We supply remote equipment to police and army bomb-disposal teams. They need a small tracked robot, with an arm and a folding camera mast, that goes up to a suspect object in their place.

1. We expect to sell 220 a year. It is a premium product: price matters less than being able to trust it.
2. One person carries it. Ready to run it weighs at most 24 kg, and stowed it fits a vehicle locker of 650 x 560 x 420 mm.
3. It drives at 1.4 m/s or more on the flat. With 67 N of equipment on its deck it climbs a 35 degree ramp for a minute.
4. The arm lifts 3.6 kg while holding it 500 mm ahead of the robot's front, on level ground and on slopes up to 15 degrees.
5. The gripper takes objects up to 110 mm wide and turns without end in either direction. It comes off by hand, for cleaning or exchange.
6. The main camera looks from at least 400 mm above the floor and sweeps 160 degrees from side to side. Its mast folds without tools.
7. It runs for an hour at an average of 60 W from a 25.6 V battery, which is changed without tools.
8. It works with our existing control unit: 2.4 GHz for control, 5.8 GHz for video. If the signal or the power fails, everything stops. The robot then stays put on the ramp, and the arm keeps its load up.
9. It works outdoors in rain and mud. The tracks can be tightened in the field without opening the body.

# The design

**What the ramp and the load ask**

I design for a robot of 20.4 kg. With 67 N on the deck that makes 27.2 kg. A 35 degree ramp then asks 27.2 x 9.81 x sin 35° = 153 N, or 77 N for each track. At the belt's pitch radius of 90 mm this is 6.9 N m at each driven sprocket. For landing off a kerb on one wheel I allow three times the loaded weight, 800 N.

The arm's hardest case is the payload held straight ahead. The grip lies 756 mm from the shoulder, so 3.6 kg asks 3.6 x 9.81 x 0.756 = 27 N m. I estimate another 13 N m for the arm's own weight.

**A low hull, and no turret**

The hull is a flat box 300 mm wide between two 98 mm tracks. The arm folds back over the deck with its forearm lying forward again, and the mast folds down beside it. Stowed, the highest point is the gripper camera, at about 372 mm.

A turret under the arm would let it slew while the robot stands still. But 50 mm of bearing and drive would bring the height to 422 mm, over the locker's 420. The tracks can turn the whole robot on the spot, so the arm does without one.

**Weight at the tail**

At full reach the payload hangs 680 mm ahead of the front axles, which are the tipping edge. I therefore drive the rear axles and put both motors and the battery at the tail. I estimate that it tips at 4.3 kg on level ground. Front drive would move 2.4 kg of motors about 270 mm forward and cost 2.4 x 270 / 680 = 0.95 kg of that, so 3.6 kg would tip it.

**Two motors that do not fit end to end**

Each 100 W motor with its 12:1 gearhead and brake is 158 mm long, and its gear case takes 23.5 mm more from the wall. Two in line need 363 mm, and the hull has 294 inside. So they lie side by side across the hull, one above the other, with 3 mm between the motor cases.

A hardened 24:48 spur pair brings the total to 24:1. At 4000 rpm the sprocket turns at 167 rpm, which is 1.57 m/s. It gives 4.7 N m for good, and about 8.9 at the 10 A that the driver allows for 60 s. The spring-applied brake of 0.6 N m holds 0.6 x 24 = 14 N m without current.

**Tracks and wheels**

The track is rubber cured round an endless polyester belt, which carries the pull. Eleven teeth on each wheel mesh with its central lugs. The wheels are milled HDPE discs, whose large holes also let a key reach the idler mount's screws. Each mount slides 6 mm forward, pushed by an M6 jack screw outside the hull.

**A shoulder that holds when dead**

The shoulder has a 20:1 worm of module 2, case-hardened, under a bronze wheel. A spur stage would waste less power but would need a brake. The worm's lead angle is 4.6 degrees, so it should hold by friction.

The 35 W motor hangs under the lid and drives the worm by a short chain. It gives 45 N m at the shoulder against the 40 needed. A 7 N m slip coupling ahead of the worm limits the joint to about 55 N m, and the worm still holds the arm when the coupling slips. The shaft hands half of this to each arm plate through a hexagon 13 mm across flats, at about 68 MPa in torsion. The plates are 12 mm 6061, pocketed 9 mm deep.

**Half a turn at the elbow**

The forearm must fold flat and also reach straight out, so the elbow swings 180 degrees. A motor at the elbow would load the shoulder with its weight. A linear actuator on a plain lever loses all leverage at both ends of such a swing.

So a 3000 N actuator between the arm plates turns a pair of rockers, and two links carry the motion on to the elbow block. This gives 26 N m folded, 110 in mid-stroke and 51 stretched, before friction. The payload asks 3.6 x 9.81 x 0.417 = 15 N m, and the forearm's weight about 4 more. At the folded end friction leaves about 20 N m for these 19, so that end decides the actuator's size. With friction and weight both estimated, 1 N m to spare doesn't show that the folded elbow lifts the payload. I must measure both on the first arm before release; if they take more, it needs a stronger actuator.

**A gripper that turns without end**

The hand sits on a hollow 7075 spindle in two ball bearings about 100 mm apart. A slip ring feeds the gripper motor, so no cable winds up. A fluted M42 ring nut draws the gripper on by hand while a coaxial plug mates inside. A 3 mm dowel takes the torque: at the clutch's 5 N m it sees 5 / 0.0145 = 345 N, or 49 MPa in shear.

One worm between two wheels closes both fingers. At the coupling's slip each rubber tip presses with 85 N, so holding 3.6 kg needs a friction of 35 / (2 x 85) = 0.21.

**The camera's mast**

A 38 mm tube hinges on a base plate and is locked by a post and a hairpin clip. One servo pans the head. A second tilts the camera through a chain, which keeps the servo low on the yoke.

**Keeping water out, and feeding the joints**

The hull is 5052 sheet, welded, with a foam gasket under the lid. O-rings seal round the axle bosses, and lip seals run on the axles. The electronics sit in a closed polycarbonate box. Four deck cables plug into its front wall, each keyed differently so that none can be swapped. The arm's cable runs along the right plate and loops round the elbow. The mast's cable loops behind the head, so that it bends gently over the whole pan.

**Making 220 a year**

At this volume I pay for one large tool, the track mould. Nearly all our other pieces are laser-cut, milled, turned or hobbed. The gear cases are milled with the bearing's seat and the cover's register in one set-up, which a casting would need as well.

**Assembly and service**

The idlers, drives and electronics go in through the 330 x 258 mm hatch, then the wheels and tracks go on. The shoulder, mast and deck fittings are built on the lid. Loops in the cables let the lid be held over the hatch while they are plugged in. Camera head, arm, gripper and battery follow. The battery slides out behind a door with two thumb screws.

**Check against the brief**

1. Volume: suited by the processes. Price is not costed. Trust is not shown yet: drives, tracks and arm need an endurance run before release.
2. Mass: met at 20.4 kg, to be confirmed on the scales; the ballast of point 4 may bring it to the full 24. Stowed size: met, at about 573 x 508 x 372 mm. Carrying: the only handle is at the nose, so the robot hangs tail down; one person has to try this at 24 kg, and may need a second handle.
3. Speed: met, 1.57 m/s. Ramp: the motors give 8.9 N m for 60 s against 6.9, though the supply limit costs speed. Whether the 2 N m left, or 8.9 - 6.9 - 3.6 x 0.25 = 1.1 with all the ballast of point 4, cover the tracks' own drag is to be tested, and so are the rubber's grip and the balance nose-up, with so much weight at the tail.
4. Reach: met, 568 mm ahead of the handle. Payload on level ground: likely, but unproven. I estimate that it tips at 4.3 kg against 3.6, with the tracks held to 0.5 m/s², and that the shoulder gives 45 N m against 40; a lift at full reach must confirm both. Missed on slopes: up to 15 degrees I allow 2 kg at full reach. More weight at the tail would help, but someone has to carry it. The brief leaves 24 - 20.4 = 3.6 kg for a ballast block there; whether that fits and is enough I must settle on the weighed robot. Each kilogram asks 0.25 N m more of each driven sprocket on the ramp, adds 3 x 9.81 = 29 N to the landing off a kerb and lightens the nose, so the robot must climb with its arm reaching forward.
5. Gripper: endless roll and removal by hand are met, and so is the opening while the tips are bare, about 120 mm between the fingers. Taking an object 110 mm wide is missed: the fingers stand splayed by 36 degrees each on it and may push it out. Holding it there takes a friction of tan 36° = 0.73, which wet rubber can't promise, so the tips need pivoting pads that lie flat on the object. Their thickness comes off the opening, which leaves (120 - 110) / 2 = 5 mm for each pad with its pivot; whether that will do is to be checked.
6. Camera: met, 449 mm high and 180 degrees of pan; the mast folds without tools.
7. Running time: met by capacity, 25.6 x 3.2 / 60 = 1.4 hours. The battery change needs no tools.
8. Radio: both bands are met; working with the control unit is to be tested. The failsafe stops the motors after 0.5 s. The brakes hold 14 N m against 6.9, or 7.8 with all the ballast. The hold of the worms and of the elbow's screw under vibration is to be tested, and the wrist's roll has only its gearing's friction. That must be tried with a load gripped off-centre; if it turns, the wrist motor needs a brake.
9. Rain and mud: to be tested. The worm's tip runs in a plain bush without a lip seal, so the bush sits in a blind bore, behind 1 mm of the shoulder's nose. A cap outside would stand in the actuator's way when the arm is lowered. The tilt servo lies open on the yoke and is a sealed type. With a 3 mm collar on the pan shaft the camera yoke would clear the screw heads below it by only 1.35 mm, where grit can lodge; the collar is 6 mm long, which leaves 4.35. Track tightening: met from outside.

The model that follows has neither the ballast nor the pads yet. I hold back its release for both, and for the tests named above.

design.py (build123d, millimetres) builds the pieces and their assembly, and ends with product, the parts list, where each made piece names the folder of its shop programs. Its other words: bodies: what moves as one, the first standing still; joins: how the copies of a body hold; joints: a tree, each at 0 in the pose drawn; loose: taken away before the rest moves; flexible: thin and springy; stops: copies that meet at the end of a range; loops: pins that close a linkage; couples: gears, screws, belts and cables; cables: drawn only; order: each copy with the way it comes from, and how far; show: about six seconds of the product at work; bends: pressed aside as the other moves; in_place: wound, tied or threaded where it sits; carries: the load of its use; yearly: how many are made in a year; spec: the ratings, loads, sizes and flows of such a product; turn: leaves its place by turning; drives: what moves each axis; tools: tool points with their payload. Part 1 of 6:

FILE: design.py
"""Tracked bomb-disposal robot with a four-axis arm and a folding camera mast. +x is its rear, -y its left side."""
from functools import cache
from math import acos, atan2, cos, degrees, hypot, pi, radians, sin, sqrt, tan

from build123d import *


# ---- Tracks and wheels
WIDTH, TRACK_W, BELT_T, CLEAT_H = 508, 98, 7, 5
WHEELBASE, WHEEL_R, DISC_T, WHEEL_HALF = 360, 89, 12, 26
TEETH, LUGS = 11, 25
PITCH = 2 * WHEELBASE / (LUGS - TEETH)
CORD_R = TEETH * PITCH / (2 * pi)  # where the belt's fabric plies lie
PLY_T, PLY_W = 1, 94
LUG_START, CLEAT_START, CLEAT_SWEEP, CLEAT_HALF = 5, 13, 23, 46
TRACK_Y, AXLE_X, AXLE_Z = (WIDTH - TRACK_W) / 2, WHEELBASE / 2, WHEEL_R + BELT_T + CLEAT_H
WINDOW_R, WINDOW_D, WINDOW_TURN, SLOT_TURN, RIM_SCREW_R, RIM_SINK, TOOTH_ROOT_R, LUG_GAP = 56, 35, 39, 105, 83, 3.2, 76, 17
HUB_AF, HUB_D, AXLE_END_D, AXLE_D = 24, 20, 12, 15

# ---- Hull and lid
HULL_X, HULL_Y, HULL_BOTTOM, HULL_TOP = 238, 150, 50, 176
SKIN_T, SIDE_T, BEND_R, FACET, FRAME_X = 2, 3, 6, 31, 190
TAIL_FACET = 20  # the tail's lower facet leaves a wall high enough for the battery door
WALL_Y, FLOOR_Z = HULL_Y - SIDE_T, HULL_BOTTOM + SKIN_T
HATCH_X, HATCH_Y, LID_T, LID_X, LID_Y = 165, 129, 3, 187, 149
FOAM_T, GASKET_T, STOP_D, SEAL_T = 1.5, 1, 8, 0.8  # the foam is squeezed by a third, down to its stop washers; nylon sealing washers
UNDER = HULL_TOP + GASKET_T
DECK = UNDER + LID_T
LID_SCREWS = [(x, y) for x in (-139, -51, 51, 139) for y in (-137, 137)] + [(x, y) for x in (-177, 177) for y in (-91, 0, 91)]
HANDLE_Y, HANDLE_Z = 84, 121
BAY_Y, BAY_Z, BAY_H, BAY_X, DOOR_SCREW_Y, DOOR_LAND = 62, 82, 52, 167, 74, 6.5  # for eight 26650 cells in two nested rows
DOOR_T, DOOR_FOAM, DOOR_GAP, DOOR_PAD = 5, 3, 2, 10  # the door bows 0.1 between its screws, so its foam is squeezed 30% or more all round
RAIL_T, RAIL_LIP, STOP_HALF, EAR_Y, EAR_HALF, RAIL_SCREW_Y, RAIL_SCREW_Z = 1.5, 12, 12, 95, 21, 88, 14
SWITCH_Y, SWITCH_Z, SWITCH_HOLE = 110, 113, 22.3
BOX, BOX_H, BOX_LID_H, BOX_T, BOX_POST = 180, 45, 15, 2.5, 82  # electronics box
CHASSIS_Z, CHASSIS_T, STANDOFF = FLOOR_Z + BOX_T, 2, 8
CHASSIS_SCREWS = [(x, y) for x in (-75, 75) for y in (-66, 66)]
BOARD_AT, BOARD_L, BOARD_W, BOARD_T = (0, 38), 130, 88, 1.6
BOARD_HOLES = [(x, y) for x in (-60, 60) for y in (-39, 39)]
DRIVER_AT, RECEIVER_AT, SENDER_AT = (-28, -46), (42, -24), (42, -56)
DRIVER_HOLES = [(x, y) for x in (-36, 36) for y in (-28, 28)]
PLUGS = {"supply": (-46, -31), "driver": (-22, -37), "receiver": (8, -37), "video": (38, -37), "mast": (50, -12.5), "arm": (24, 34), "shoulder": (-36, 34), "gauge": (-50, 34)}
SOCKETS, SOCKET_HEIGHT, SOCKET_THREAD = {"gauge": 62, "shoulder": 34, "arm": 6, "mast": -22}, 84, (14, 1)  # the deck's cables plug into the box's front wall
SECOND_KEYS = {"gauge": 30, "shoulder": 60, "arm": 90, "mast": 135}  # degrees from the first key: no plug enters another's socket
PORTS, PORT_HEIGHT, PORT_D = {"right motor": -66, "left motor": -50, "minus": -8, "plus": 8, "antenna": 42}, 90, 8  # grommets in its left wall

# ---- Track drives, measured outward from the inside of the hull's wall
DRIVE_MODULE, GEAR_TEETH, PINION_TEETH = 1.5, 48, 24
MOTOR_RISE = (42, -17)  # right and left: both motors lie at the tail, one over the other, where they balance the arm's load
DRIVE_CENTRES = DRIVE_MODULE * (GEAR_TEETH + PINION_TEETH) / 2
AXLE_SEAT, PILOT_D, GEAR_PLAY, QUENCH_R = 31.98, 24, 0.1, 0.5  # N7 for a 6002 bearing; the motor's spigot; backlash of each gear; corners of hardened keyways
AXLE_COLLAR_D = 19  # the axles' collars and the gear's hub, which bear on the inner rings; the keyway runs out open through this hub
CASE_SCREWS = [(-44, 16), (-44, -16), (42, 27), (42, -27)]
CASE_FLOOR, CASE_BACK, COVER_D, BOSS_D, BOSS_OUT = -17.5, -23.5, 80, 42, 24
CASE_END, ANVIL_WAY, END_CAP_D, END_CAP_T = -33.5, 26, 28, 4  # the case is open behind its bearing for the press's anvil; a sealing cap shuts it afterwards
IDLER_FLANGE, IDLER_SLIDE, SLOT_WASHER_D, SLOT_WASHER_T = 92, (6, 2), 25, 1.5  # 2 back the track is slack, 6 forward it is stretched 1.2%; the washers seal the screws' slots
IDLER_SCREWS = [(x, y) for x in (-17, 17) for y in (-38, 38)]  # a key reaches them through the wheel's large holes
WALL_RING, RING_GROOVE = (63, 2), (2.7, 1.5)  # an O-ring in each idler mount and gear cover seals round the boss's hole in the hull: bore and cord; its groove's width and depth
JACK_X, JACK_SCREW_Z, JACK_LEG, JACK_H = 54, 15, 10, 18  # the jack block stands outside the hull, behind the wheel
JACK_SEAT, JACK_T, JACK_OUT, JACK_SCREW_L = 39.5, 12, 11, 30  # key and socket come from between the wheels, and pass between its legs
WHEEL_MID = TRACK_Y - WALL_Y
HUB_IN, HUB_OUT = WHEEL_MID - WHEEL_HALF - 2, WHEEL_MID + WHEEL_HALF

# ---- Shoulder
SHOULDER_X, SHOULDER_Z, FOOT_T = -104, 245, 6
FOOT_TOP = DECK + FOOT_T
FOOT_SCREWS = [(x, y) for x in (-146, -77, -2, 80) for y in (-30, 30)]
HOUSING_FRONT, HOUSING_REAR, HOUSING_Y, HOUSING_TOP, NOSE_FRONT, NOSE_R = -130, -77, 22, 278, -155, 16
WORM_CENTRES, SHOULDER_MODULE, SHOULDER_TEETH, WHEEL_FACE, WHEEL_BORE_D = 32.5, 2, 20, 18, 47  # a stock worm wheel
WORM_PLAY, WORM_SEAT, WORM_STOP_D, BUSH_SEAT = 0.1, 29.98, 24, 19  # seat and abutment of a 7200 B bearing
WHEEL_SEAT_D, WHEEL_ENDS, WHEEL_KEY = 20, (-17, 14.4), (6, 28)
WORM_CAP_T, WORM_CAP_PILOT, WORM_SHIM, CHAIN_SHIM = 4, 2.8, 0.2, 0.5
WORM_CAP_SCREWS = [(y, z) for y in (-16, 16) for z in (-11.5, 11.5)]
WORM_Z = SHOULDER_Z - WORM_CENTRES
CHAIN_PITCH, SPROCKET_T, CHAIN_X, SHOULDER_SPROCKET = 6.35, 2.8, -141, 10  # ANSI 25 chain
MOUNT_FRONT, MOUNT_X, MOUNT_Y, MOUNT_WALLS, COUPLING_X, COUPLING_L, COUPLING_PIN = -152, -96, 27, (6, 5), -131.5, 30, 4  # under the lid
MOUNT_SCREWS, SENSOR_SCREW_Z = [(-57, y) for y in (-20, 20)], 19
MOTOR_Z = WORM_Z - 10 * CHAIN_PITCH
HOUSING_SCREWS = [(x, y) for x in (-117, -85) for y in (-11, 11)]
NOSE_SCREW_Y, NOSE_SCREW_Z = 17.3, FOOT_TOP + 5
COVER_SCREWS, COVER_T = [(20, 20), (22, -15.5), (-20, -20)], 2.6

# ---- Upper arm and elbow linkage: along the arm plates, and square to them
ARM_ANGLE, FORE_PITCH, PLATE_IN, PLATE_T = 23.6, 3.3, 25, 12
KNEE, ELBOW, ANCHOR = (278, 0), (339, 25), (56, -25)
ARM_AF, ARM_RING_D, ARM_RING_DEPTH = 13, 25, 1.5  # the shoulder shaft's hexagons; the recess round its circlips
RIB_START, RIB_PITCH, RIB_LEAN, RIB_T, POCKET_DEPTH = 56, 55, 19, 4, 9
CRANK_U, CRANK_W, LINK_L, ROCKER_L, ROD_ARM, ROD_ANGLE = -19, 39, 91, 74, 56, 29  # with the elbow fully open the links stay well short of their dead centre
BLOCK_Y, LINK_T, LINK_IN, PIN_D, THRUST_PIN_D, ELBOW_PIN_D = 10, 5, 11.1, 6, 8, 10

# ---- Forearm: z (u) forward from the elbow, x (w) up
BLOCK_FRONT, STAY_W, STAY_D, TUBE_D, TUBE_SCREW_U = 24, 38, 12, 20, 17.5
SOCKET_U, CLAMP_U, GEARBOX_U, BARREL_U, BARREL_END, NOSE_END, BARREL_D = 86, 122, 141, 168, 260, 265.3, 38
LEAD_HOLE_U, SOCKET_SCREW_U, GEARBOX_SCREW_U, BARREL_SCREW_U = 41, 91, (145, 163.7), (174, 254.5)
WRIST_TEETH, CAN_ANGLE, GEAR_U, GEAR_W, LOBE_R = 35, 57, 150, 8, 21.5  # module 1, so the centres are 35 apart
REAR_BEARING_U, SNAP_GROOVE = (160, 165), (21.9, 1.1)  # this bearing alone sets the spindle along its axis
GEAR_HUB_D = 14.5  # the spindle gear's hub bears on that bearing's inner ring; the keyway runs out open through it
WRIST_CONE, HUB_PIN_U = (14.2, 157, 149, 12), 146.3  # greased, 1.1 kN of spring gives 5 N m
LUG_SCREW_R, LUG_HALF = 25.5, 6.5
CAN_D, CAN_PILOT, CAN_FLANGE_D, CAN_FLANGE_T, BOOT_T = 32, 17, 40, 3, 0.8  # the wrist motor, the flange that centres it in the gearbox, and its boot
BOOT_NECK_D, BOOT_NECK_L, BOOT_TIE_U, LOOP_TIE_AT, LEAD_BESIDE = 8, 22, 33, (4, 42, -27), 5.6  # two ties bind the gripper camera's lead to the arm's cable
STRAP_U, STRAP_T, STRAP_SCREW_Y, CAP_SCREW_Y, CAP_TOP = 241, 10, 25.3, 16, 47
EYE_W, EYE_U = 66, 259  # gripper camera

# ---- Gripper
FLANGE_U, GRIP_MOTOR_U, PALM_BOSS_U, PALM_REAR, PALM_FRONT, GRIP_SCREW_U = 277, 284, 306, 317, 361, 310.5
FINGER_U, FINGER_Y, FINGER_T, FINGER_W, FINGER_OPEN, FINGER_SHAFT_D = 337, 23, 12.5, 11.4, 2, 10
PALM_TOP, PALM_BOTTOM, PALM_FLOOR, PALM_LID_T, PALM_POCKET_R, PALM_WELL_R = 8, -15.5, -10.5, 3, 18.5, 18
GRIP_TEETH, FLUTES, FULL_OPEN, STOP_PIN_D = 34, 8, 38, 4  # module 1
DOG_R, DOG_L, DOG_OUT = 14.5, 16, 10.5  # the dog is 3 mm in its hole before the collar's thread catches
DOG_D, DOG_SEAT, DOG_SEAT_L = 3, 2.98, 6  # a solid dowel, pressed into a reamed hole in the spindle; the gripper slides onto it
JACK_U, JACK_L, PLUG_CUP = 190, 14, 5  # the gripper's plug mates as it goes home
WRIST_SEAT, WRIST_FLOAT, GRIP_SEAT = 32.02, 0.7, 18.99  # G7, in which the front bearing slides, and its room to do so; K7
PALM_WALL_U, THRUST_D, THRUST_T, THRUST_SHIM = 353, 14, 5, 0.3  # a thrust ball bearing takes the grip's 1000 N; its shim is picked to leave the worm 0.03 of end play
WORM_FLAT, COLLAR_THREAD_U, COLLAR_END = (298, 307), (276, 283), 287
PALM_SCREWS = [(x, s * y) for x, y in ((348.5, 43), (324, 42), (356.5, 10)) for s in (1, -1)]
PALM_SMALL_SCREWS = [(320, y) for y in (-9.5, 9.5)]
FINGER_HOLES = [(30, 1.5, 11), (42.5, 0.5, 10), (54, -2.5, 8), (63.5, -6.5, 6), (71, -11, 5)]
DIP_FROM, DIP_T, FINGER_SLIT_END, SAW_D = 74.5, 0.8, 7.5, 80
FINGER_SCALLOPS = [(31, -14.5), (43, -14.8), (54, -17), (63.5, -21), (72, -24.5), (81.5, -27), (89.5, -28)]

# ---- Mast and camera head
MAST_X, MAST_Y, MAST_D, SOCKET_D, HINGE_X, HINGE_Z, FOLD, LOCK_X = 138, -106, 38, 44, 113, 190, 86, 171
BASE_TOP, MAST_FOOT_TOP, MAST_BOTTOM, MAST_TOP, HINGE_HOLE = 185, 195, 192, 300, 4.98
BASE_SCREWS = [(x, MAST_Y + y) for x in (126, 160) for y in (-17, 17)]
TIP_RELIEF_D, TIP_RELIEF_DEPTH = 6, 1  # under the foot, so that it seats on the base and not on these screws' tips
MAST_SCREW_Z = (199.5, 206.5, 287.5, 294.5)
PAN_BOX_X, PAN_BOX_Y, PAN_BOX_Z, PAN_BOX_TOP, PAN_LID_TOP, PAN_Y = 22, 38, 301, 367, 370, -110
SPLINE_SOCKET, SMALL_SEAT, PAN_FLATS = (5.5, 6), 20.99, 8  # for a 25-tooth servo spline; K7 for a 6801 bearing
PAN_LID_SCREWS = [(x, y) for x in (-19, 19) for y in (-33, -11, 11, 33)]
PAN_SERVO_Z, SERVO_HOLES, EAR_Z = 351.5, [(x, y) for x in (-14, 34) for y in (-5, 5)], (-10.5, -8)
YOKE_Z, YOKE_TOP, YOKE_NEAR, YOKE_FAR, YOKE_T, YOKE_SCREW_X = 376, 382, -42.3, 36.3, 6, 5.5  # it sweeps 4.35 above the lid's screw heads, so that grit falls out
TILT_X, TILT_Z, SERVO_BACK, SERVO_DOWN, TRUNNION_Y, TILT_TEETH, SERVO_TEETH = 133, 449, 20, 56.6, 34.5, 18, 12
CAMERA_D, CAMERA_BACK, REAR_EYE_UP = 56, -44, 39

# ---- On the deck
POST_AT, CRADLE_X, CRADLE_Y, CLIP_X, CLIP_Z = (-2, -52), 112, 30, 47, 218.5
GAUGE_AT, GAUGE_SCREW_Y, LAMPS, LAMP_PITCH = (-152, -93), 22, 8, 4.4
ARM_CABLE_D, MAST_CABLE_D, TIE_MOUNT_AT, TIE_MOUNT_H, STOWING_CLIP_AT = 6, 7, (-30, 14), 6, (92, 2)
HEAD_CABLE_D = 6  # beyond the mast's connector, where the pan servo's cores have left it
SPLICE_D, SPLICE_Z, SPLICE_ANGLE = 16, (228, 281), 12  # the connector in the mast's cable
EYE_T, EYE_L, EYE_RISE, CLIP_EYE_AT = 0.5, 11, 30, (9, -17.5)  # the ring terminals of the mast's lanyard
ANTENNA_AT, ANTENNA_HINGE, MAST_GLAND_AT, ARM_GLAND_AT = (-138, 96), 222, (102, -68), (38, 13)

X, Y, Z = Vector(1, 0, 0), Vector(0, 1, 0), Vector(0, 0, 1)
THREAD = {2: 0.4, 2.5: 0.45, 3: 0.5, 4: 0.7, 5: 0.8, 6: 1}  # ISO coarse pitches
FINE_THREAD, COLLAR_THREAD = (10, 0.75), (42, 1.5)
CLEAR = {2: 2.4, 2.5: 2.9, 3: 3.4, 4: 4.5, 5: 5.5, 6: 6.6}
PLAY, TIGHT, STRETCH = 0.04, 0.01, 0.02  # off a running shaft; on an m5 bearing journal; what the wrist clutch's spring opens its pinion by
EDGE_BREAK = 0.4  # on the edges that a hand meets, where a piece is too large to tumble
CUT = Mode.SUBTRACT


# ---- Drawing aids
def polar(r, angle, centre=(0, 0)):
    return (centre[0] + r * cos(radians(angle)), centre[1] + r * sin(radians(angle)))


def bearing_of(a, b):
    return degrees(atan2(b[1] - a[1], b[0] - a[0]))


def at(x, y, z, way=Z):
    """A place whose z points out of the work, as a screw's does."""
    return Plane((x, y, z), z_dir=way).location


def on(points, z, way=Z):
    return [at(x, y, z, way) for x, y in points]


def ring(r, count, start=0, centre=(0, 0)):
    return [polar(r, start + 360 * k / count, centre) for k in range(count)]


def radial(d, z, angles):
    return [at(*polar(d / 2, a), z, (*polar(1, a), 0)) for a in angles]


def rounded(*corners):
    """A face through (x, y) or (x, y, radius) corners."""
    spots, edges, arcs = [Vector(c[0], c[1]) for c in corners], [], []
    for k, corner in enumerate(corners):
        p = spots[k]
        a, b = (spots[k - 1] - p).normalized(), (spots[(k + 1) % len(spots)] - p).normalized()
        half, r = acos(a.dot(b)) / 2, corner[2] if len(corner) > 2 else 0
        arcs.append((p + a * (r / tan(half)), p + (a + b).normalized() * (r / sin(half) - r), p + b * (r / tan(half))) if r else (p, p, p))
    for k, (a, m, b) in enumerate(arcs):
        if (a - arcs[k - 1][2]).length > 1e-6:
            edges.append(Edge.make_line(arcs[k - 1][2], a))
        if (a - b).length > 1e-6:
            edges.append(Edge.make_three_point_arc(a, m, b))
    face = Face(Wire(edges))
    return face if face.normal_at().Z > 0 else -face


def wrapped(*circles):
    """The face inside a band round (x, y, radius) circles, listed anticlockwise."""
    pairs = list(zip(circles, circles[1:] + circles[:1]))
    out = [bearing_of(a, b) - degrees(acos((a[2] - b[2]) / hypot(b[0] - a[0], b[1] - a[1]))) for a, b in pairs]
    edges = []
    for k, (a, b) in enumerate(pairs):
        sweep = (out[k] - out[k - 1]) % 360
        edges.append(Edge.make_three_point_arc(*(polar(a[2], out[k - 1] + sweep * f, a) for f in (0, 0.5, 1))))
        edges.append(Edge.make_line(polar(a[2], out[k], a), polar(b[2], out[k], b)))
    return Face(Wire(edges))


def fillet_inside(r):
    """Rounds the open sketch's inward corners, as a cutter leaves them."""
    offset(amount=r)
    offset(amount=-r)


def spun(*points):
    """A solid of revolution about z through (diameter, z) points."""
    return Solid.revolve(Face(Wire.make_polygon([(d / 2, 0, z) for d, z in points])), 360, Axis.Z)


def steps(start, runs, lead, inside=False):
    """(diameter, z) points of a stepped outside or bore from start through (diameter, end) runs, with a lead-in on each edge."""
    points, way = [], 1 if inside else -1
    for k, (d, end) in enumerate(runs):
        before = runs[k - 1][0] if k else d + 4 * way
        after = runs[k + 1][0] if k + 1 < len(runs) else d + 4 * way
        for other, z, along in ((before, start, 1), (after, end, -1)):
            edge = [(d + 2 * lead * way, z), (d, z + lead * along)][::along]
            points += edge if d and lead and (other - d) * way >= 3 * lead else [(d, z)]
        start = end
    return points


def turn(start, outside, bore=None, lead=0.3):
    """Revolves a stepped piece: outside and bore are (diameter, end) runs from start; a bore of 0 is solid."""
    profile = steps(start, outside, lead) + steps(start, bore or [(0, outside[-1][1])], lead, True)[::-1]
    revolve(Face(Wire.make_polygon([(d / 2, 0, z) for d, z in profile])), Axis.Z)


def sink(places, *profile):
    with Locations(*places):
        add(spun((0, 0), *profile), mode=CUT)


def drilled(places, d, depth, point=False):
    sink(places, (d, 0), (d, -depth), (0, -depth - 0.3 * d * point))


def seat(places, d, depth, lead=0.4):
    sink(places, (d + 2 * lead, 0), (d, -lead), (d, -depth), (0, -depth))


def tapped(places, d, depth):
    """A blind thread, with the tap drill two pitches deeper."""
    core, end = d - THREAD[d], depth + 2 * THREAD[d]
    sink(places, (d, 0), (d, -depth), (core, -depth), (core, -end), (0, -end - 0.3 * core))


def countersunk(places, d, depth):
    """For ISO 10642 heads."""
    sink(places, (2.24 * d, 0), (CLEAR[d], (CLEAR[d] - 2.24 * d) / 2), (CLEAR[d], -depth), (0, -depth))


def slab(shape, z0, z1, plane=Plane.XY, mode=Mode.ADD):
    """Extrudes a sketch or face between two heights of a plane."""
    extrude(plane.offset(z0) * shape, z1 - z0, dir=plane.z_dir, mode=mode)


def block(x0, x1, y0, y1, z0, z1, r=0, mode=Mode.ADD):
    slab(rounded((x0, y0, r), (x1, y0, r), (x1, y1, r), (x0, y1, r)), z0, z1, mode=mode)


def disc(d, centre=(0, 0)):
    return Pos(*centre) * Face(Wire.make_circle(d / 2))


def hexagon(af):
    return rounded(*ring(af / sqrt(3), 6))


def cone_d(d, start, end, angle):
    return d + 2 * abs(end - start) * tan(radians(angle))


def clutch_cone(d, start, end, angle, less=0):
    """It widens from start to end, and has a land of 1 mm beyond."""
    wide, land = cone_d(d, start, end, angle) - less, end + (1 if end > start else -1)
    return spun((0, start), (d - less, start), (wide, end), (wide, land), (0, land))


def spline_points(root, tip):
    return [polar((root, tip)[k % 2] / 2, 7.2 * k) for k in range(50)]


def keyway_floor(d, w):
    return d / 2 + 0.4 * w + 0.2


def keyway(d, w, z0, z1, r=0):
    """DIN 6885 hub keyway toward +x."""
    block(0, keyway_floor(d, w), -w / 2, w / 2, z0, z1, r, CUT)


def key_seat(d, w, mid, length):
    """DIN 6885 shaft keyseat toward +x."""
    reach = (length - w) / 2
    slab(wrapped((0, mid - reach, w / 2), (0, mid + reach, w / 2)), d / 2 - 0.6 * w, d, Plane.YZ, CUT)


def rim(part, z):
    """The edges of a piece's outline at one height."""
    return [e for f in part.faces().filter_by(Plane.XY) if abs(f.center().Z - z) < 1e-4 for e in f.outer_wire().edges()]


def gear_face(module, count, backlash):
    """Involute teeth of 20 degrees, the first on +x."""
    r, pressure = module * count / 2, radians(20)
    base, tip, root = r * cos(pressure), r + module, r - 1.25 * module
    foot = max(base, r - 0.95 * module)

    def half(radius):
        a = acos(min(base / radius, 1))
        return degrees(pi / 2 / count - backlash / 2 / r + tan(pressure) - pressure - tan(a) + a)

    toe, edges = half(foot) + degrees(0.2 * module / root), []
    for k in range(count):
        a, b = 360 * k / count, 360 * (k + 1) / count
        flank = [(foot, half(foot)), (r, half(r)), (tip, half(tip))]
        edges += [Edge.make_line(polar(root, a - toe), polar(foot, a - half(foot))), Edge.make_three_point_arc(*(polar(q, a - h) for q, h in flank)),
                  Edge.make_three_point_arc(*(polar(tip, a + s * half(tip)) for s in (-1, 0, 1))), Edge.make_three_point_arc(*(polar(q, a + h) for q, h in flank[::-1])),
                  Edge.make_line(polar(foot, a + half(foot)), polar(root, a + toe)), Edge.make_line(polar(root, a + toe), polar(root, b - toe))]
    return Face(Wire(edges))


def worm_set(module, count, centres):
    """The worm's lead, tip and root diameters."""
    pitch_d = 2 * centres - module * count
    return round(pi * module, 3), pitch_d + 2 * module, pitch_d - 2.5 * module


def throated_teeth(module, count, centres, width, backlash):
    """A worm wheel's rim, as the hob of its right-hand worm leaves it; a tooth lies on +x."""
    r = module * count / 2
    worm, outer = centres - r, r + 1.3 * module

    def floor(z):
        return centres - sqrt((worm + 1.25 * module) ** 2 - z**2)

    def flank(radius, z, side):
        """How far round the hob's thread reaches at one radius as the wheel rolls past it."""
        reach, turns = acos(min(floor(z) / radius, 1)), []
        for a in [reach * k / 20 for k in range(-20, 21)]:
            h = centres - radius * cos(a)
            half = pi * module / 4 + backlash / 2 + (worm - hypot(h, z)) * tan(radians(20))
            turns.append(side * a + (half - side * (radius * sin(a) - module * atan2(z, h) / 2)) / r)
        return (*polar(radius, side * degrees(max(turns))), z)

    def section(z):
        radii = [floor(z) + (outer + 0.2 * module - floor(z)) * f for f in (0, 0.1, 0.3, 0.55, 0.8, 1)]
        a, b = ([flank(q, z, side) for q in radii] for side in (-1, 1))
        return Wire([Edge.make_spline(a, parameters=[0, 1.4, 3.3, 5.6, 7.9, 10]), Edge.make_line(a[-1], b[-1]), Edge.make_spline(b[::-1], parameters=[0, 2.1, 4.4, 6.7, 8.6, 10]), Edge.make_line(b[0], a[0])])

    gap = Solid.make_loft([section((width / 2 + 0.2) * k / 3) for k in range(-3, 4)])
    blank = Solid.make_cylinder(outer, width, Plane.XY.offset(-width / 2)) - Solid.make_torus(centres, worm - module)
    return blank.cut(*[Rot(0, 0, 360 * (k + 0.5) / count) * gap for k in range(count)])


def worm_groove(module, lead, tip, root, middle, turns):
    """Cuts a right-hand thread of 20 degree flanks whose gap lies on +x at the height middle."""
    floor, out = groove_floor(module, lead) / 2, tip / 2 + 0.5
    mouth = floor + (out - root / 2) * tan(radians(20))
    section = Face(Wire.make_polygon([(root / 2, 0, -floor), (out, 0, -mouth), (out, 0, mouth), (root / 2, 0, floor)]))
    one = Solid.sweep(section, Edge.make_helix(lead, lead, root / 2), is_frenet=True)
    for k in range(-turns, turns):
        add(Pos(0, 0, middle + k * lead) * one, mode=CUT, clean=False)


def groove_floor(module, lead):
    return round(lead / 2 - 2.5 * module * tan(radians(20)) + 0.08, 2)


def sprocket_r(count):
    return CHAIN_PITCH / 2 / sin(pi / count)


def chain_rollers(big, small, centres):
    """Roller centres of a chain from a sprocket at the origin to one on +x; a roller seats on each at the angle given."""
    r0, r1 = sprocket_r(big), sprocket_r(small)
    a = degrees(acos((r0 - r1) / centres))
    wrap0, wrap1 = big * (1 - a / 180), small * a / 180
    links = 2 * round((wrap0 + wrap1 + 2 * centres * sin(radians(a)) / CHAIN_PITCH) / 2)
    run, rollers, seats = (links - wrap0 - wrap1) / 2, [], [a, None]
    for k in range(links):
        if k <= wrap0:
            rollers.append(polar(r0, a + 360 * k / big))
        elif 0 <= k - wrap0 - run <= wrap1:
            seats[1] = -a + 360 * (k - wrap0 - run) / small
            rollers.append(polar(r1, seats[1], (centres, 0)))
        else:
            side, f = (-1, (k - wrap0) / run) if k < wrap0 + run else (1, (links - k) / run)
            p, q = polar(r0, side * a), polar(r1, side * a, (centres, 0))
            rollers.append((p[0] + f * (q[0] - p[0]), p[1] + f * (q[1] - p[1])))
    return rollers, seats


def on_belt(s, r, y):
    """The point at radius r, s along the loop from the top of the front wheel, rearward."""
    s %= LUGS * PITCH
    side = 1 if s < LUGS * PITCH / 2 else -1
    s %= LUGS * PITCH / 2
    a = max(s - WHEELBASE, 0) / CORD_R
    return (side * (min(s, WHEELBASE) - AXLE_X + r * sin(a)), y, side * r * cos(a))


def linkage(opening):
    """Crank pin, rocker pin and rod pin on the arm plates, for an angle between plates and forearm."""
    crank = polar(CRANK_W, 90 - opening, polar(CRANK_U, 180 - opening, ELBOW))
    span = hypot(crank[0] - KNEE[0], crank[1] - KNEE[1])
    swing = bearing_of(KNEE, crank) - degrees(acos((ROCKER_L**2 + span**2 - LINK_L**2) / (2 * ROCKER_L * span)))
    return crank, polar(ROCKER_L, swing, KNEE), polar(ROD_ARM, swing - ROD_ANGLE, KNEE)


SHOULDER_WORM = worm_set(SHOULDER_MODULE, SHOULDER_TEETH, WORM_CENTRES)
GRIP_WORM = worm_set(1, GRIP_TEETH, FINGER_Y)
TILT_CENTRES = hypot(SERVO_BACK, SERVO_DOWN)


# ---- Hull: a TIG-welded tub of sheet
def hull_section(inset, lower):
    """Half of the hull's side view, from the floor round one end to the deck; lower is the size of the lower facet."""
    r, slant = BEND_R + SKIN_T - inset, inset * tan(radians(22.5))
    x, low, top = HULL_X - inset, HULL_BOTTOM + inset, HULL_TOP - inset
    return [(HULL_X - lower - slant, low, r), (x, HULL_BOTTOM + lower + slant, r), (x, HULL_TOP - FACET - slant, r), (HULL_X - FACET - slant, top, r)]


def hull_outline(inset):
    return rounded(*hull_section(inset, TAIL_FACET), *[(-x, z, r) for x, z, r in hull_section(inset, FACET)[::-1]])


BAY_MID = BAY_Z + BAY_H / 2
HANDLE_BOLTS = [at(-HULL_X, y, HANDLE_Z, -X) for y in (-HANDLE_Y, HANDLE_Y)]
DOOR_SCREWS = [at(HULL_X, s * DOOR_SCREW_Y, BAY_MID, X) for s in (-1, 1)]
RAIL_SCREWS = [at(HULL_X, s * RAIL_SCREW_Y, BAY_MID + z, X) for s in (-1, 1) for z in (-RAIL_SCREW_Z, RAIL_SCREW_Z)]
BAY_OPENING = rounded(*[(y, z, 1) for y, z in ((-BAY_Y, BAY_Z), (BAY_Y, BAY_Z), (BAY_Y, BAY_Z + BAY_H), (-BAY_Y, BAY_Z + BAY_H))])
CLINCH_HOLE = {4: 5.4, 5: 6.4}


def make_hull_wrap():
    with BuildPart() as p:
        slab(hull_outline(0), -WALL_Y, WALL_Y, Plane.XZ)
        slab(hull_outline(SKIN_T), -WALL_Y, WALL_Y, Plane.XZ, CUT)
        block(-FRAME_X, FRAME_X, -HULL_Y, HULL_Y, HULL_TOP - 5, HULL_TOP, mode=CUT)
        drilled(HANDLE_BOLTS, CLEAR[6], SKIN_T)
        slab(BAY_OPENING, HULL_X - SKIN_T, HULL_X, Plane.YZ, CUT)  # battery opening
        drilled(DOOR_SCREWS + RAIL_SCREWS, CLEAR[4], SKIN_T)
        drilled([at(HULL_X, SWITCH_Y, SWITCH_Z, X)], SWITCH_HOLE, SKIN_T)
        drilled(on(CHASSIS_SCREWS, FLOOR_Z), CLEAR[4], SKIN_T)
    return p.part


JACK_SCREWS = [(JACK_X, z) for z in (-JACK_SCREW_Z, JACK_SCREW_Z)]


def hull_side(rise):
    """The drive at the tail, the idler's slots and its jack at the nose."""
    drive, idler, (forward, back) = (AXLE_X, AXLE_Z), (-AXLE_X, AXLE_Z), IDLER_SLIDE
    slots = Pos(*idler) * Pos((back - forward) / 2, 0)
    with BuildPart() as p:
        with BuildSketch():
            add(hull_outline(0))
            with Locations(drive):
                Circle(BOSS_D / 2 + 0.2, mode=CUT)
            with Locations(*[Pos(*drive) * Rot(0, 0, 180 - rise) * Pos(*s) for s in CASE_SCREWS], *[Pos(*idler) * Pos(*s) for s in JACK_SCREWS]):
                Circle(CLEAR[5] / 2, mode=CUT)
            with Locations(slots):  # track tension
                SlotCenterToCenter(forward + back, BOSS_D + 0.4, mode=CUT)
            with Locations(*[slots * Pos(*s) for s in IDLER_SCREWS]):
                SlotCenterToCenter(forward + back, CLEAR[5], mode=CUT)
        extrude(amount=SIDE_T)
    return p.part


def make_right_hull_side():
    return hull_side(MOTOR_RISE[0])


def make_left_hull_side():
    return hull_side(MOTOR_RISE[1])


def make_deck_frame():
    with BuildPart() as p:
        with BuildSketch():
            Rectangle(2 * FRAME_X, 2 * WALL_Y)
            RectangleRounded(2 * HATCH_X, 2 * HATCH_Y, 10, mode=CUT)
        extrude(amount=SIDE_T)
        drilled(on(LID_SCREWS, SIDE_T), CLINCH_HOLE[4], SIDE_T)
    return p.part


def make_lid_gasket():
    with BuildPart() as p:
        with BuildSketch():
            RectangleRounded(2 * LID_X - 1, 2 * LID_Y - 1, 8)
            RectangleRounded(2 * HATCH_X, 2 * HATCH_Y, 10, mode=CUT)
        extrude(amount=FOAM_T)
        drilled(on(LID_SCREWS, FOAM_T), STOP_D + 0.2, FOAM_T)
    return p.part


POST_SCREWS = [(POST_AT[0] + x, POST_AT[1]) for x in (-13, 13)]
CLIP_SCREWS = [(CLIP_X + x, MAST_Y) for x in (-9, 9)]
GAUGE_SCREWS = [(GAUGE_AT[0] - 8, GAUGE_AT[1] + y) for y in (-GAUGE_SCREW_Y, GAUGE_SCREW_Y)]
CRADLE_SCREWS = [(CRADLE_X, y) for y in (-CRADLE_Y, -14, 14, CRADLE_Y)]
CHAIN_SLOT = rounded(*[(CHAIN_X + x, y, 2) for x, y in ((-6, -14.2), (6, -14.2), (6, 14.2), (-6, 14.2))])


def make_lid():
    with BuildPart() as p:
        block(-LID_X, LID_X, -LID_Y, LID_Y, 0, LID_T, 8)
        chamfer(rim(p.part, LID_T), EDGE_BREAK)
        slab(CHAIN_SLOT, 0, LID_T, mode=CUT)
        countersunk(on(LID_SCREWS, LID_T), 4, LID_T)
        drilled(on(FOOT_SCREWS[:2], LID_T), CLEAR[5], LID_T)
        drilled(on(FOOT_SCREWS[2:], LID_T), CLINCH_HOLE[5], LID_T)
        drilled(on(BASE_SCREWS + CRADLE_SCREWS + CLIP_SCREWS + MOUNT_SCREWS, LID_T), CLEAR[4], LID_T)
        drilled(on(GAUGE_SCREWS, LID_T), CLEAR[3], LID_T)
        drilled(on(POST_SCREWS, LID_T), 3, LID_T)
        for spot, d in ((ANTENNA_AT, 20.4), (MAST_GLAND_AT, 20.4), (ARM_GLAND_AT, 16.4), (GAUGE_AT, 6)):
            drilled(on([spot], LID_T), d, LID_T)
    return p.part


RAIL_ENDS = (BAY_X + 4, HULL_X - SKIN_T - 4)
EAR_HOLES = [(0, DOOR_SCREW_Y), (-RAIL_SCREW_Z, RAIL_SCREW_Y), (RAIL_SCREW_Z, RAIL_SCREW_Y)]


def make_battery_rail():
    """A channel, open toward +z and the battery, with an end stop and an ear that is screwed to the tail"""
    t, half, (front, rear), wall, out = RAIL_T, BAY_H / 2, RAIL_ENDS, HULL_X - SKIN_T, BAY_Y + RAIL_T
    lip = [(half + t, 0, 2 * t), (half + t, RAIL_LIP + t), (half, RAIL_LIP + t), (half, t, t)]
    with BuildPart() as p:
        slab(rounded(*lip, *[(-c[0], *c[1:]) for c in lip[::-1]]), front, rear, Plane.YZ)
        slab(rounded((front, 0), (front, t), (BAY_X, t, t), (BAY_X, RAIL_LIP + t), (BAY_X - t, RAIL_LIP + t), (BAY_X - t, 0, 2 * t)), -STOP_HALF, STOP_HALF, Plane.XZ)
        slab(rounded((rear, t), (wall, t, 2 * t), (wall, out - EAR_Y), (wall - t, out - EAR_Y), (wall - t, 0, t), (rear, 0)), -EAR_HALF, EAR_HALF, Plane.XZ)
        drilled([at(wall, z, out - y, X) for z, y in EAR_HOLES], CLINCH_HOLE[4], t)
    return p.part


def door_plate(t, hole):
    with BuildPart() as p:
        block(-82, 82, -BAY_H / 2 - DOOR_LAND, BAY_H / 2 + DOOR_LAND, 0, t, 5)
        drilled(on([(-DOOR_SCREW_Y, 0), (DOOR_SCREW_Y, 0)], t), hole, t)
    return p.part


def make_battery_door():
    return door_plate(DOOR_T, CLEAR[4])


def make_door_gasket():
    """A frame, whose ends also pad the battery close to the screws."""
    with BuildPart() as p:
        add(door_plate(DOOR_FOAM, STOP_D + 0.2))
        block(DOOR_PAD - BAY_Y, BAY_Y - DOOR_PAD, -BAY_H / 2, BAY_H / 2, 0, DOOR_FOAM, 3, CUT)
    return p.part


BOARD_POSTS = [(BOARD_AT[0] + x, BOARD_AT[1] + y) for x, y in BOARD_HOLES]
DRIVER_STUDS = [(DRIVER_AT[0] + x, DRIVER_AT[1] + y) for x, y in DRIVER_HOLES]


def make_chassis_plate():
    """Carries the electronics and spreads the track driver's heat"""
    with BuildPart() as p:
        with BuildSketch():
            Rectangle(170, 170)
            chamfer(vertices(), 17)
        extrude(amount=CHASSIS_T)
        drilled(on(CHASSIS_SCREWS, CHASSIS_T), CLINCH_HOLE[4], CHASSIS_T)
        drilled(on(BOARD_POSTS, CHASSIS_T), 4.2, CHASSIS_T)
        drilled(on(DRIVER_STUDS, CHASSIS_T), 3, CHASSIS_T)
    return p.part


def make_arm_board():
    """Controller, four motor bridges, video switch, and supplies for servos, cameras and logic"""
    with BuildPart() as p:
        block(-BOARD_L / 2, BOARD_L / 2, -BOARD_W / 2, BOARD_W / 2, 0, BOARD_T)
        drilled(on(BOARD_HOLES, BOARD_T), 3.2, BOARD_T)
    return p.part


# ---- Tracks and wheels
def track_rib(rows):
    """A cleat or lug through (y, s, half base, half top, base radius, top radius) rows."""
    return Solid.make_loft([Wire.make_polygon([on_belt(s - base, r0, y), on_belt(s + base, r0, y), on_belt(s + top, r1, y), on_belt(s - top, r1, y)]) for y, s, base, top, r0, r1 in rows], ruled=True)


def track_carcass():
    """The endless fabric belt that carries the track's pull, stretched by the 0.3% at which it runs"""
    with BuildPart() as p:
        with BuildSketch(Plane.XZ):
            SlotCenterToCenter(WHEELBASE, 2 * CORD_R + PLY_T)
            SlotCenterToCenter(WHEELBASE, 2 * CORD_R - PLY_T, mode=CUT)
        extrude(amount=PLY_W / 2, both=True)
    return p.part


@cache
def make_track():
    outer = WHEEL_R + BELT_T
    with BuildPart() as p:
        with BuildSketch(Plane.XZ):
            SlotCenterToCenter(WHEELBASE, 2 * outer)
            SlotCenterToCenter(WHEELBASE, 2 * WHEEL_R, mode=CUT)
        extrude(amount=TRACK_W / 2, both=True)
        wing = [(CLEAT_HALF / 2, 5, 3.2, CLEAT_H), (CLEAT_HALF - 3, 5, 3.2, CLEAT_H), (CLEAT_HALF - 0.5, 4.7, 1.6, CLEAT_H), (CLEAT_HALF + 2.5, 2, 1.4, 0.5)]  # it ends in a round nose
        chevron = [(-y, *rest) for y, *rest in wing[::-1]] + [(0, *wing[0][1:])] + wing
        add([track_rib([(y, CLEAT_START + k * PITCH + abs(y) * CLEAT_SWEEP / CLEAT_HALF, base, top, outer - 1, outer + h) for y, base, top, h in chevron]) for k in range(LUGS)])
        lug = ((-11, WHEEL_R - 0.5, 5), (-6, WHEEL_R - 11, 2), (6, WHEEL_R - 11, 2), (11, WHEEL_R - 0.5, 5))
        add([track_rib([(y, LUG_START + k * PITCH, 6, top, WHEEL_R + 1, r) for y, r, top in lug]) for k in range(LUGS)])
        add(track_carcass(), mode=CUT)
        # The fabric is stretched over ribs on the round ends of the mould's core, which leave short grooves
        ribs = [s for s in [LUG_START + (k + 0.5) * PITCH for k in range(LUGS)] if s % (LUGS * PITCH / 2) > WHEELBASE]
        add([track_rib([(y, s, 1.5, 1, WHEEL_R - 1, CORD_R) for y in (2 - WHEEL_HALF, WHEEL_HALF - 2)]) for s in ribs], mode=CUT)
    return p.part


def hub_hexagon(af):
    return rounded(*[(*c, 3.2) for c in ring(af / sqrt(3), 6)])


RIM_SCREWS = ring(RIM_SCREW_R, TEETH)


TOOTH_HALF = WHEEL_HALF - DISC_T


@cache
def wheel_face():
    with BuildSketch() as slot:
        Circle(29)
        Circle(17.5, mode=CUT)
        add(rounded((0, 0), polar(50, -37), polar(50, 37)), mode=Mode.INTERSECT)
        fillet(slot.vertices(), 3.2)
    with BuildSketch() as face:
        Circle(WHEEL_R)
        Circle(HUB_D / 2 + 0.05, mode=CUT)
        with PolarLocations(WINDOW_R, 6, WINDOW_TURN):
            Circle(WINDOW_D / 2, mode=CUT)
        add([Rot(0, 0, SLOT_TURN + 120 * k) * slot.face() for k in range(3)], mode=CUT)
    return face.sketch


def make_wheel_disc():
    with BuildPart() as p:
        slab(wheel_face(), TOOTH_HALF, WHEEL_HALF)
        sink(on(RIM_SCREWS, WHEEL_HALF), (6.5, 0), (6.5, -RIM_SINK), (CLEAR[3], -RIM_SINK), (CLEAR[3], -DISC_T), (0, -DISC_T))
    return p.part


def make_track_sprocket():
    """The inner disc, with the teeth that push the lugs and a hexagon socket for the hub."""
    with BuildSketch() as teeth:
        Circle(WHEEL_R)
        Circle(TOOTH_ROOT_R, mode=CUT)
        with PolarLocations(WHEEL_R, TEETH, 180 / TEETH):
            Rectangle(40, LUG_GAP, mode=CUT)
        Circle(17)
        add(hub_hexagon(HUB_AF + 0.1), mode=CUT)
    with BuildPart() as p:
        slab(wheel_face(), -WHEEL_HALF, -TOOTH_HALF)
        slab(teeth.sketch, -TOOTH_HALF, TOOTH_HALF)
        tapped(on(RIM_SCREWS, TOOTH_HALF), 3, 9.3)
    return p.part


def hub_blank():
    socket = TOOTH_HALF - 0.1
    with BuildPart() as p:
        turn(HUB_IN, [(HUB_D, WHEEL_MID - socket), (27.5, WHEEL_MID + socket), (HUB_D, HUB_OUT)], [(AXLE_END_D, HUB_OUT)])
    return p.part


def make_wheel_hub():
    with BuildPart() as p:
        add(hub_blank())
        slab(hub_hexagon(HUB_AF), HUB_IN, HUB_OUT, mode=Mode.INTERSECT)
        keyway(AXLE_END_D, 4, HUB_IN, HUB_OUT)
    return p.part


def axle(start, inside):
    with BuildPart() as p:
        turn(start, [*inside, (AXLE_D + TIGHT, HUB_IN), (AXLE_END_D - 0.02, HUB_OUT - 0.5)])
        tapped([at(0, 0, HUB_OUT - 0.5)], 5, 12)
        key_seat(AXLE_END_D, 4, WHEEL_MID - 6, 25)
    return p.part


def make_drive_axle():
    with BuildPart() as p:
        add(axle(CASE_FLOOR - 9.5, [(AXLE_D + TIGHT, -6), (AXLE_COLLAR_D, 4)]))
        key_seat(AXLE_D, 5, -12, 10)
    return p.part


def make_idler_axle():
    return axle(-21, [(AXLE_D + TIGHT, -12), (AXLE_COLLAR_D, 4)])


# ---- Second gearbox and idler mount
MOTOR_SPOT = (DRIVE_CENTRES, 0)
DRIVE_MOTOR_SCREWS = ring(19, 4, 45, MOTOR_SPOT)


def make_gear_case():
    with BuildSketch() as outline:
        add(wrapped((0, 0, 43), (*MOTOR_SPOT, 28)))
        with Locations(*CASE_SCREWS):
            Circle(6)
        fillet_inside(6.5)
    with BuildPart() as p:
        slab(outline.sketch, CASE_BACK, 0)
        slab(disc(40), CASE_END, CASE_BACK)
        drilled([at(0, 0, 0)], COVER_D - 2, -CASE_FLOOR)
        drilled([at(0, 0, 0)], COVER_D, 5)
        drilled([at(*MOTOR_SPOT, 0)], 50, -CASE_FLOOR)
        seat([at(0, 0, CASE_FLOOR)], AXLE_SEAT, 9.7)
        drilled([at(0, 0, CASE_FLOOR)], ANVIL_WAY, CASE_FLOOR - CASE_END)
        seat([at(0, 0, CASE_END, -Z)], END_CAP_D, END_CAP_T)
        seat([at(*MOTOR_SPOT, CASE_BACK, -Z)], PILOT_D, 6)
        countersunk(on(DRIVE_MOTOR_SCREWS, CASE_FLOOR), 4, 6)
        tapped(on(CASE_SCREWS, 0), 5, 11)
    return p.part


def ring_groove():
    """For the O-ring that lies against the hull's wall."""
    middle, (width, depth) = sum(WALL_RING), RING_GROOVE
    slab(disc(middle + width) - disc(middle - width), -depth, 0, mode=CUT)

def gear_cover_blank():
    with BuildPart() as p:
        turn(-5, [(COVER_D - 0.04, 0), (BOSS_D, BOSS_OUT)], [(AXLE_SEAT, 13), (26, BOSS_OUT)], 0.5)
    return p.part


def make_gear_cover():
    with BuildPart() as p:
        add(gear_cover_blank())
        ring_groove()
    return p.part


def idler_mount_blank():
    with BuildPart() as p:
        turn(-25, [(40, -8), (IDLER_FLANGE, 0), (BOSS_D, BOSS_OUT)], [(AXLE_SEAT, -22.3), (33.7, -21), (AXLE_SEAT, 13), (26, BOSS_OUT)], 0)
        seat([at(0, 0, -25, -Z)], AXLE_SEAT, 1)
        seat([at(0, 0, BOSS_OUT)], 26, 1)
    return p.part


def make_idler_mount():
    with BuildPart() as p:
        add(idler_mount_blank())
        ring_groove()
        drilled(on(IDLER_SCREWS, 0), 5, 8)
    return p.part


def make_jack_block():
    """Its screw pushes the idler mount's boss forward to tension the track."""
    inside, outside, end = JACK_SCREW_Z - JACK_LEG / 2, JACK_SCREW_Z + JACK_LEG / 2, JACK_X + JACK_LEG / 2
    half = [(JACK_SEAT, inside, 3.2), (end, inside, 1), (end, outside, 1), (JACK_SEAT - JACK_T, outside, 6)]
    with BuildPart() as p:
        slab(rounded(*half, *[(x, -y, r) for x, y, r in half[::-1]]), 0, JACK_H)
        tapped(on(JACK_SCREWS, 0, -Z), 5, 10.3)
        drilled([at(JACK_SEAT, 0, JACK_OUT, X)], 6, JACK_T)
    return p.part


def gear_blank():
    with BuildPart() as p:
        turn(CASE_FLOOR - 0.5, [(AXLE_COLLAR_D, -16), (DRIVE_MODULE * (GEAR_TEETH + 2), -6)], [(AXLE_D, -6)])
        add(spun((AXLE_COLLAR_D, -17), (AXLE_COLLAR_D + 2, -16), (AXLE_COLLAR_D, -16)))
    return p.part


def make_axle_gear():
    with BuildPart() as p:
        add(gear_blank())
        slab(gear_face(DRIVE_MODULE, GEAR_TEETH, GEAR_PLAY), -20, 0, mode=Mode.INTERSECT)
        drilled(on(ring(21.5, 6, 30), -6), 16, 10)
        keyway(AXLE_D, 5, -20, 0, QUENCH_R)
    return p.part


def pinion_blank():
    with BuildPart() as p:
        turn(-16.5, [(DRIVE_MODULE * (PINION_TEETH + 2), -5.5)], [(12, -5.5)])
    return p.part


def make_motor_pinion():
    with BuildPart() as p:
        add(pinion_blank())
        slab(gear_face(DRIVE_MODULE, PINION_TEETH, GEAR_PLAY), -20, 0, mode=Mode.INTERSECT)
        keyway(12, 4, -20, 0, QUENCH_R)
    return p.part


# ---- Shoulder
def make_foot_plate():
    with BuildPart() as p:
        slab(rounded((-158, -27), (-149, -36), (88, -36, 5), (88, 36, 5), (-149, 36), (-158, 27)), 0, FOOT_T)
        for x0, x1 in ((-50, -9), (5, 73)):
            block(x0, x1, -25, 25, 0, FOOT_T, 4, CUT)
        slab(CHAIN_SLOT, 0, FOOT_T, mode=CUT)
        drilled(on(FOOT_SCREWS, FOOT_T), CLEAR[5], FOOT_T)
        countersunk(on(HOUSING_SCREWS, 0, -Z), 5, FOOT_T)
        countersunk(on(MOUNT_SCREWS, FOOT_T), 4, FOOT_T)
    return p.part


def nose_screws(x):
    return [at(x, y, NOSE_SCREW_Z, -X) for y in (-NOSE_SCREW_Y, NOSE_SCREW_Y)]


def make_shoulder_housing():
    y, top = HOUSING_Y, HOUSING_TOP
    with BuildPart() as p:
        slab(rounded((HOUSING_FRONT, FOOT_TOP), (HOUSING_REAR, FOOT_TOP), (HOUSING_REAR, top - 9), (HOUSING_REAR - 9, top), (HOUSING_FRONT + 18, top), (HOUSING_FRONT, top - 19)), -y, y, Plane.XZ)
        chamfer([e for e in faces().sort_by(Axis.Y)[0].edges() if e.center().Z > FOOT_TOP + 1], 2.5)
        slab(rounded((-y, 0), (y, 0), (y, top - 7), (y - 7, top), (7 - y, top), (-y, top - 7)), HOUSING_FRONT, HOUSING_REAR, Plane.YZ, Mode.INTERSECT)
        slab(rounded((-118, FOOT_TOP - 5), (-90, FOOT_TOP - 5), (-90, FOOT_TOP + 4, 3.2), (-118, FOOT_TOP + 4, 3.2)), y - 3, y, Plane.XZ, CUT)
        seat([at(SHOULDER_X, y, SHOULDER_Z, Y)], WHEEL_BORE_D, y + 15.9)  # worm wheel
        drilled([at(SHOULDER_X, y, SHOULDER_Z, Y)], BUSH_SEAT, 2 * y)
        seat([at(HOUSING_REAR, 0, WORM_Z, X)], WORM_SEAT, 51)  # worm and its bearings
        drilled([at(HOUSING_REAR, 0, WORM_Z, X)], WORM_STOP_D, HOUSING_REAR - HOUSING_FRONT)
        tapped([at(HOUSING_REAR, a, WORM_Z + b, X) for a, b in WORM_CAP_SCREWS], 4, 7.2)
        tapped([at(SHOULDER_X + a, y, SHOULDER_Z + b, Y) for a, b in COVER_SCREWS], 3, 6.5)
        tapped(on(HOUSING_SCREWS, FOOT_TOP, -Z), 5, 9.3)
        tapped(nose_screws(HOUSING_FRONT), 3, 6.5)
    return p.part
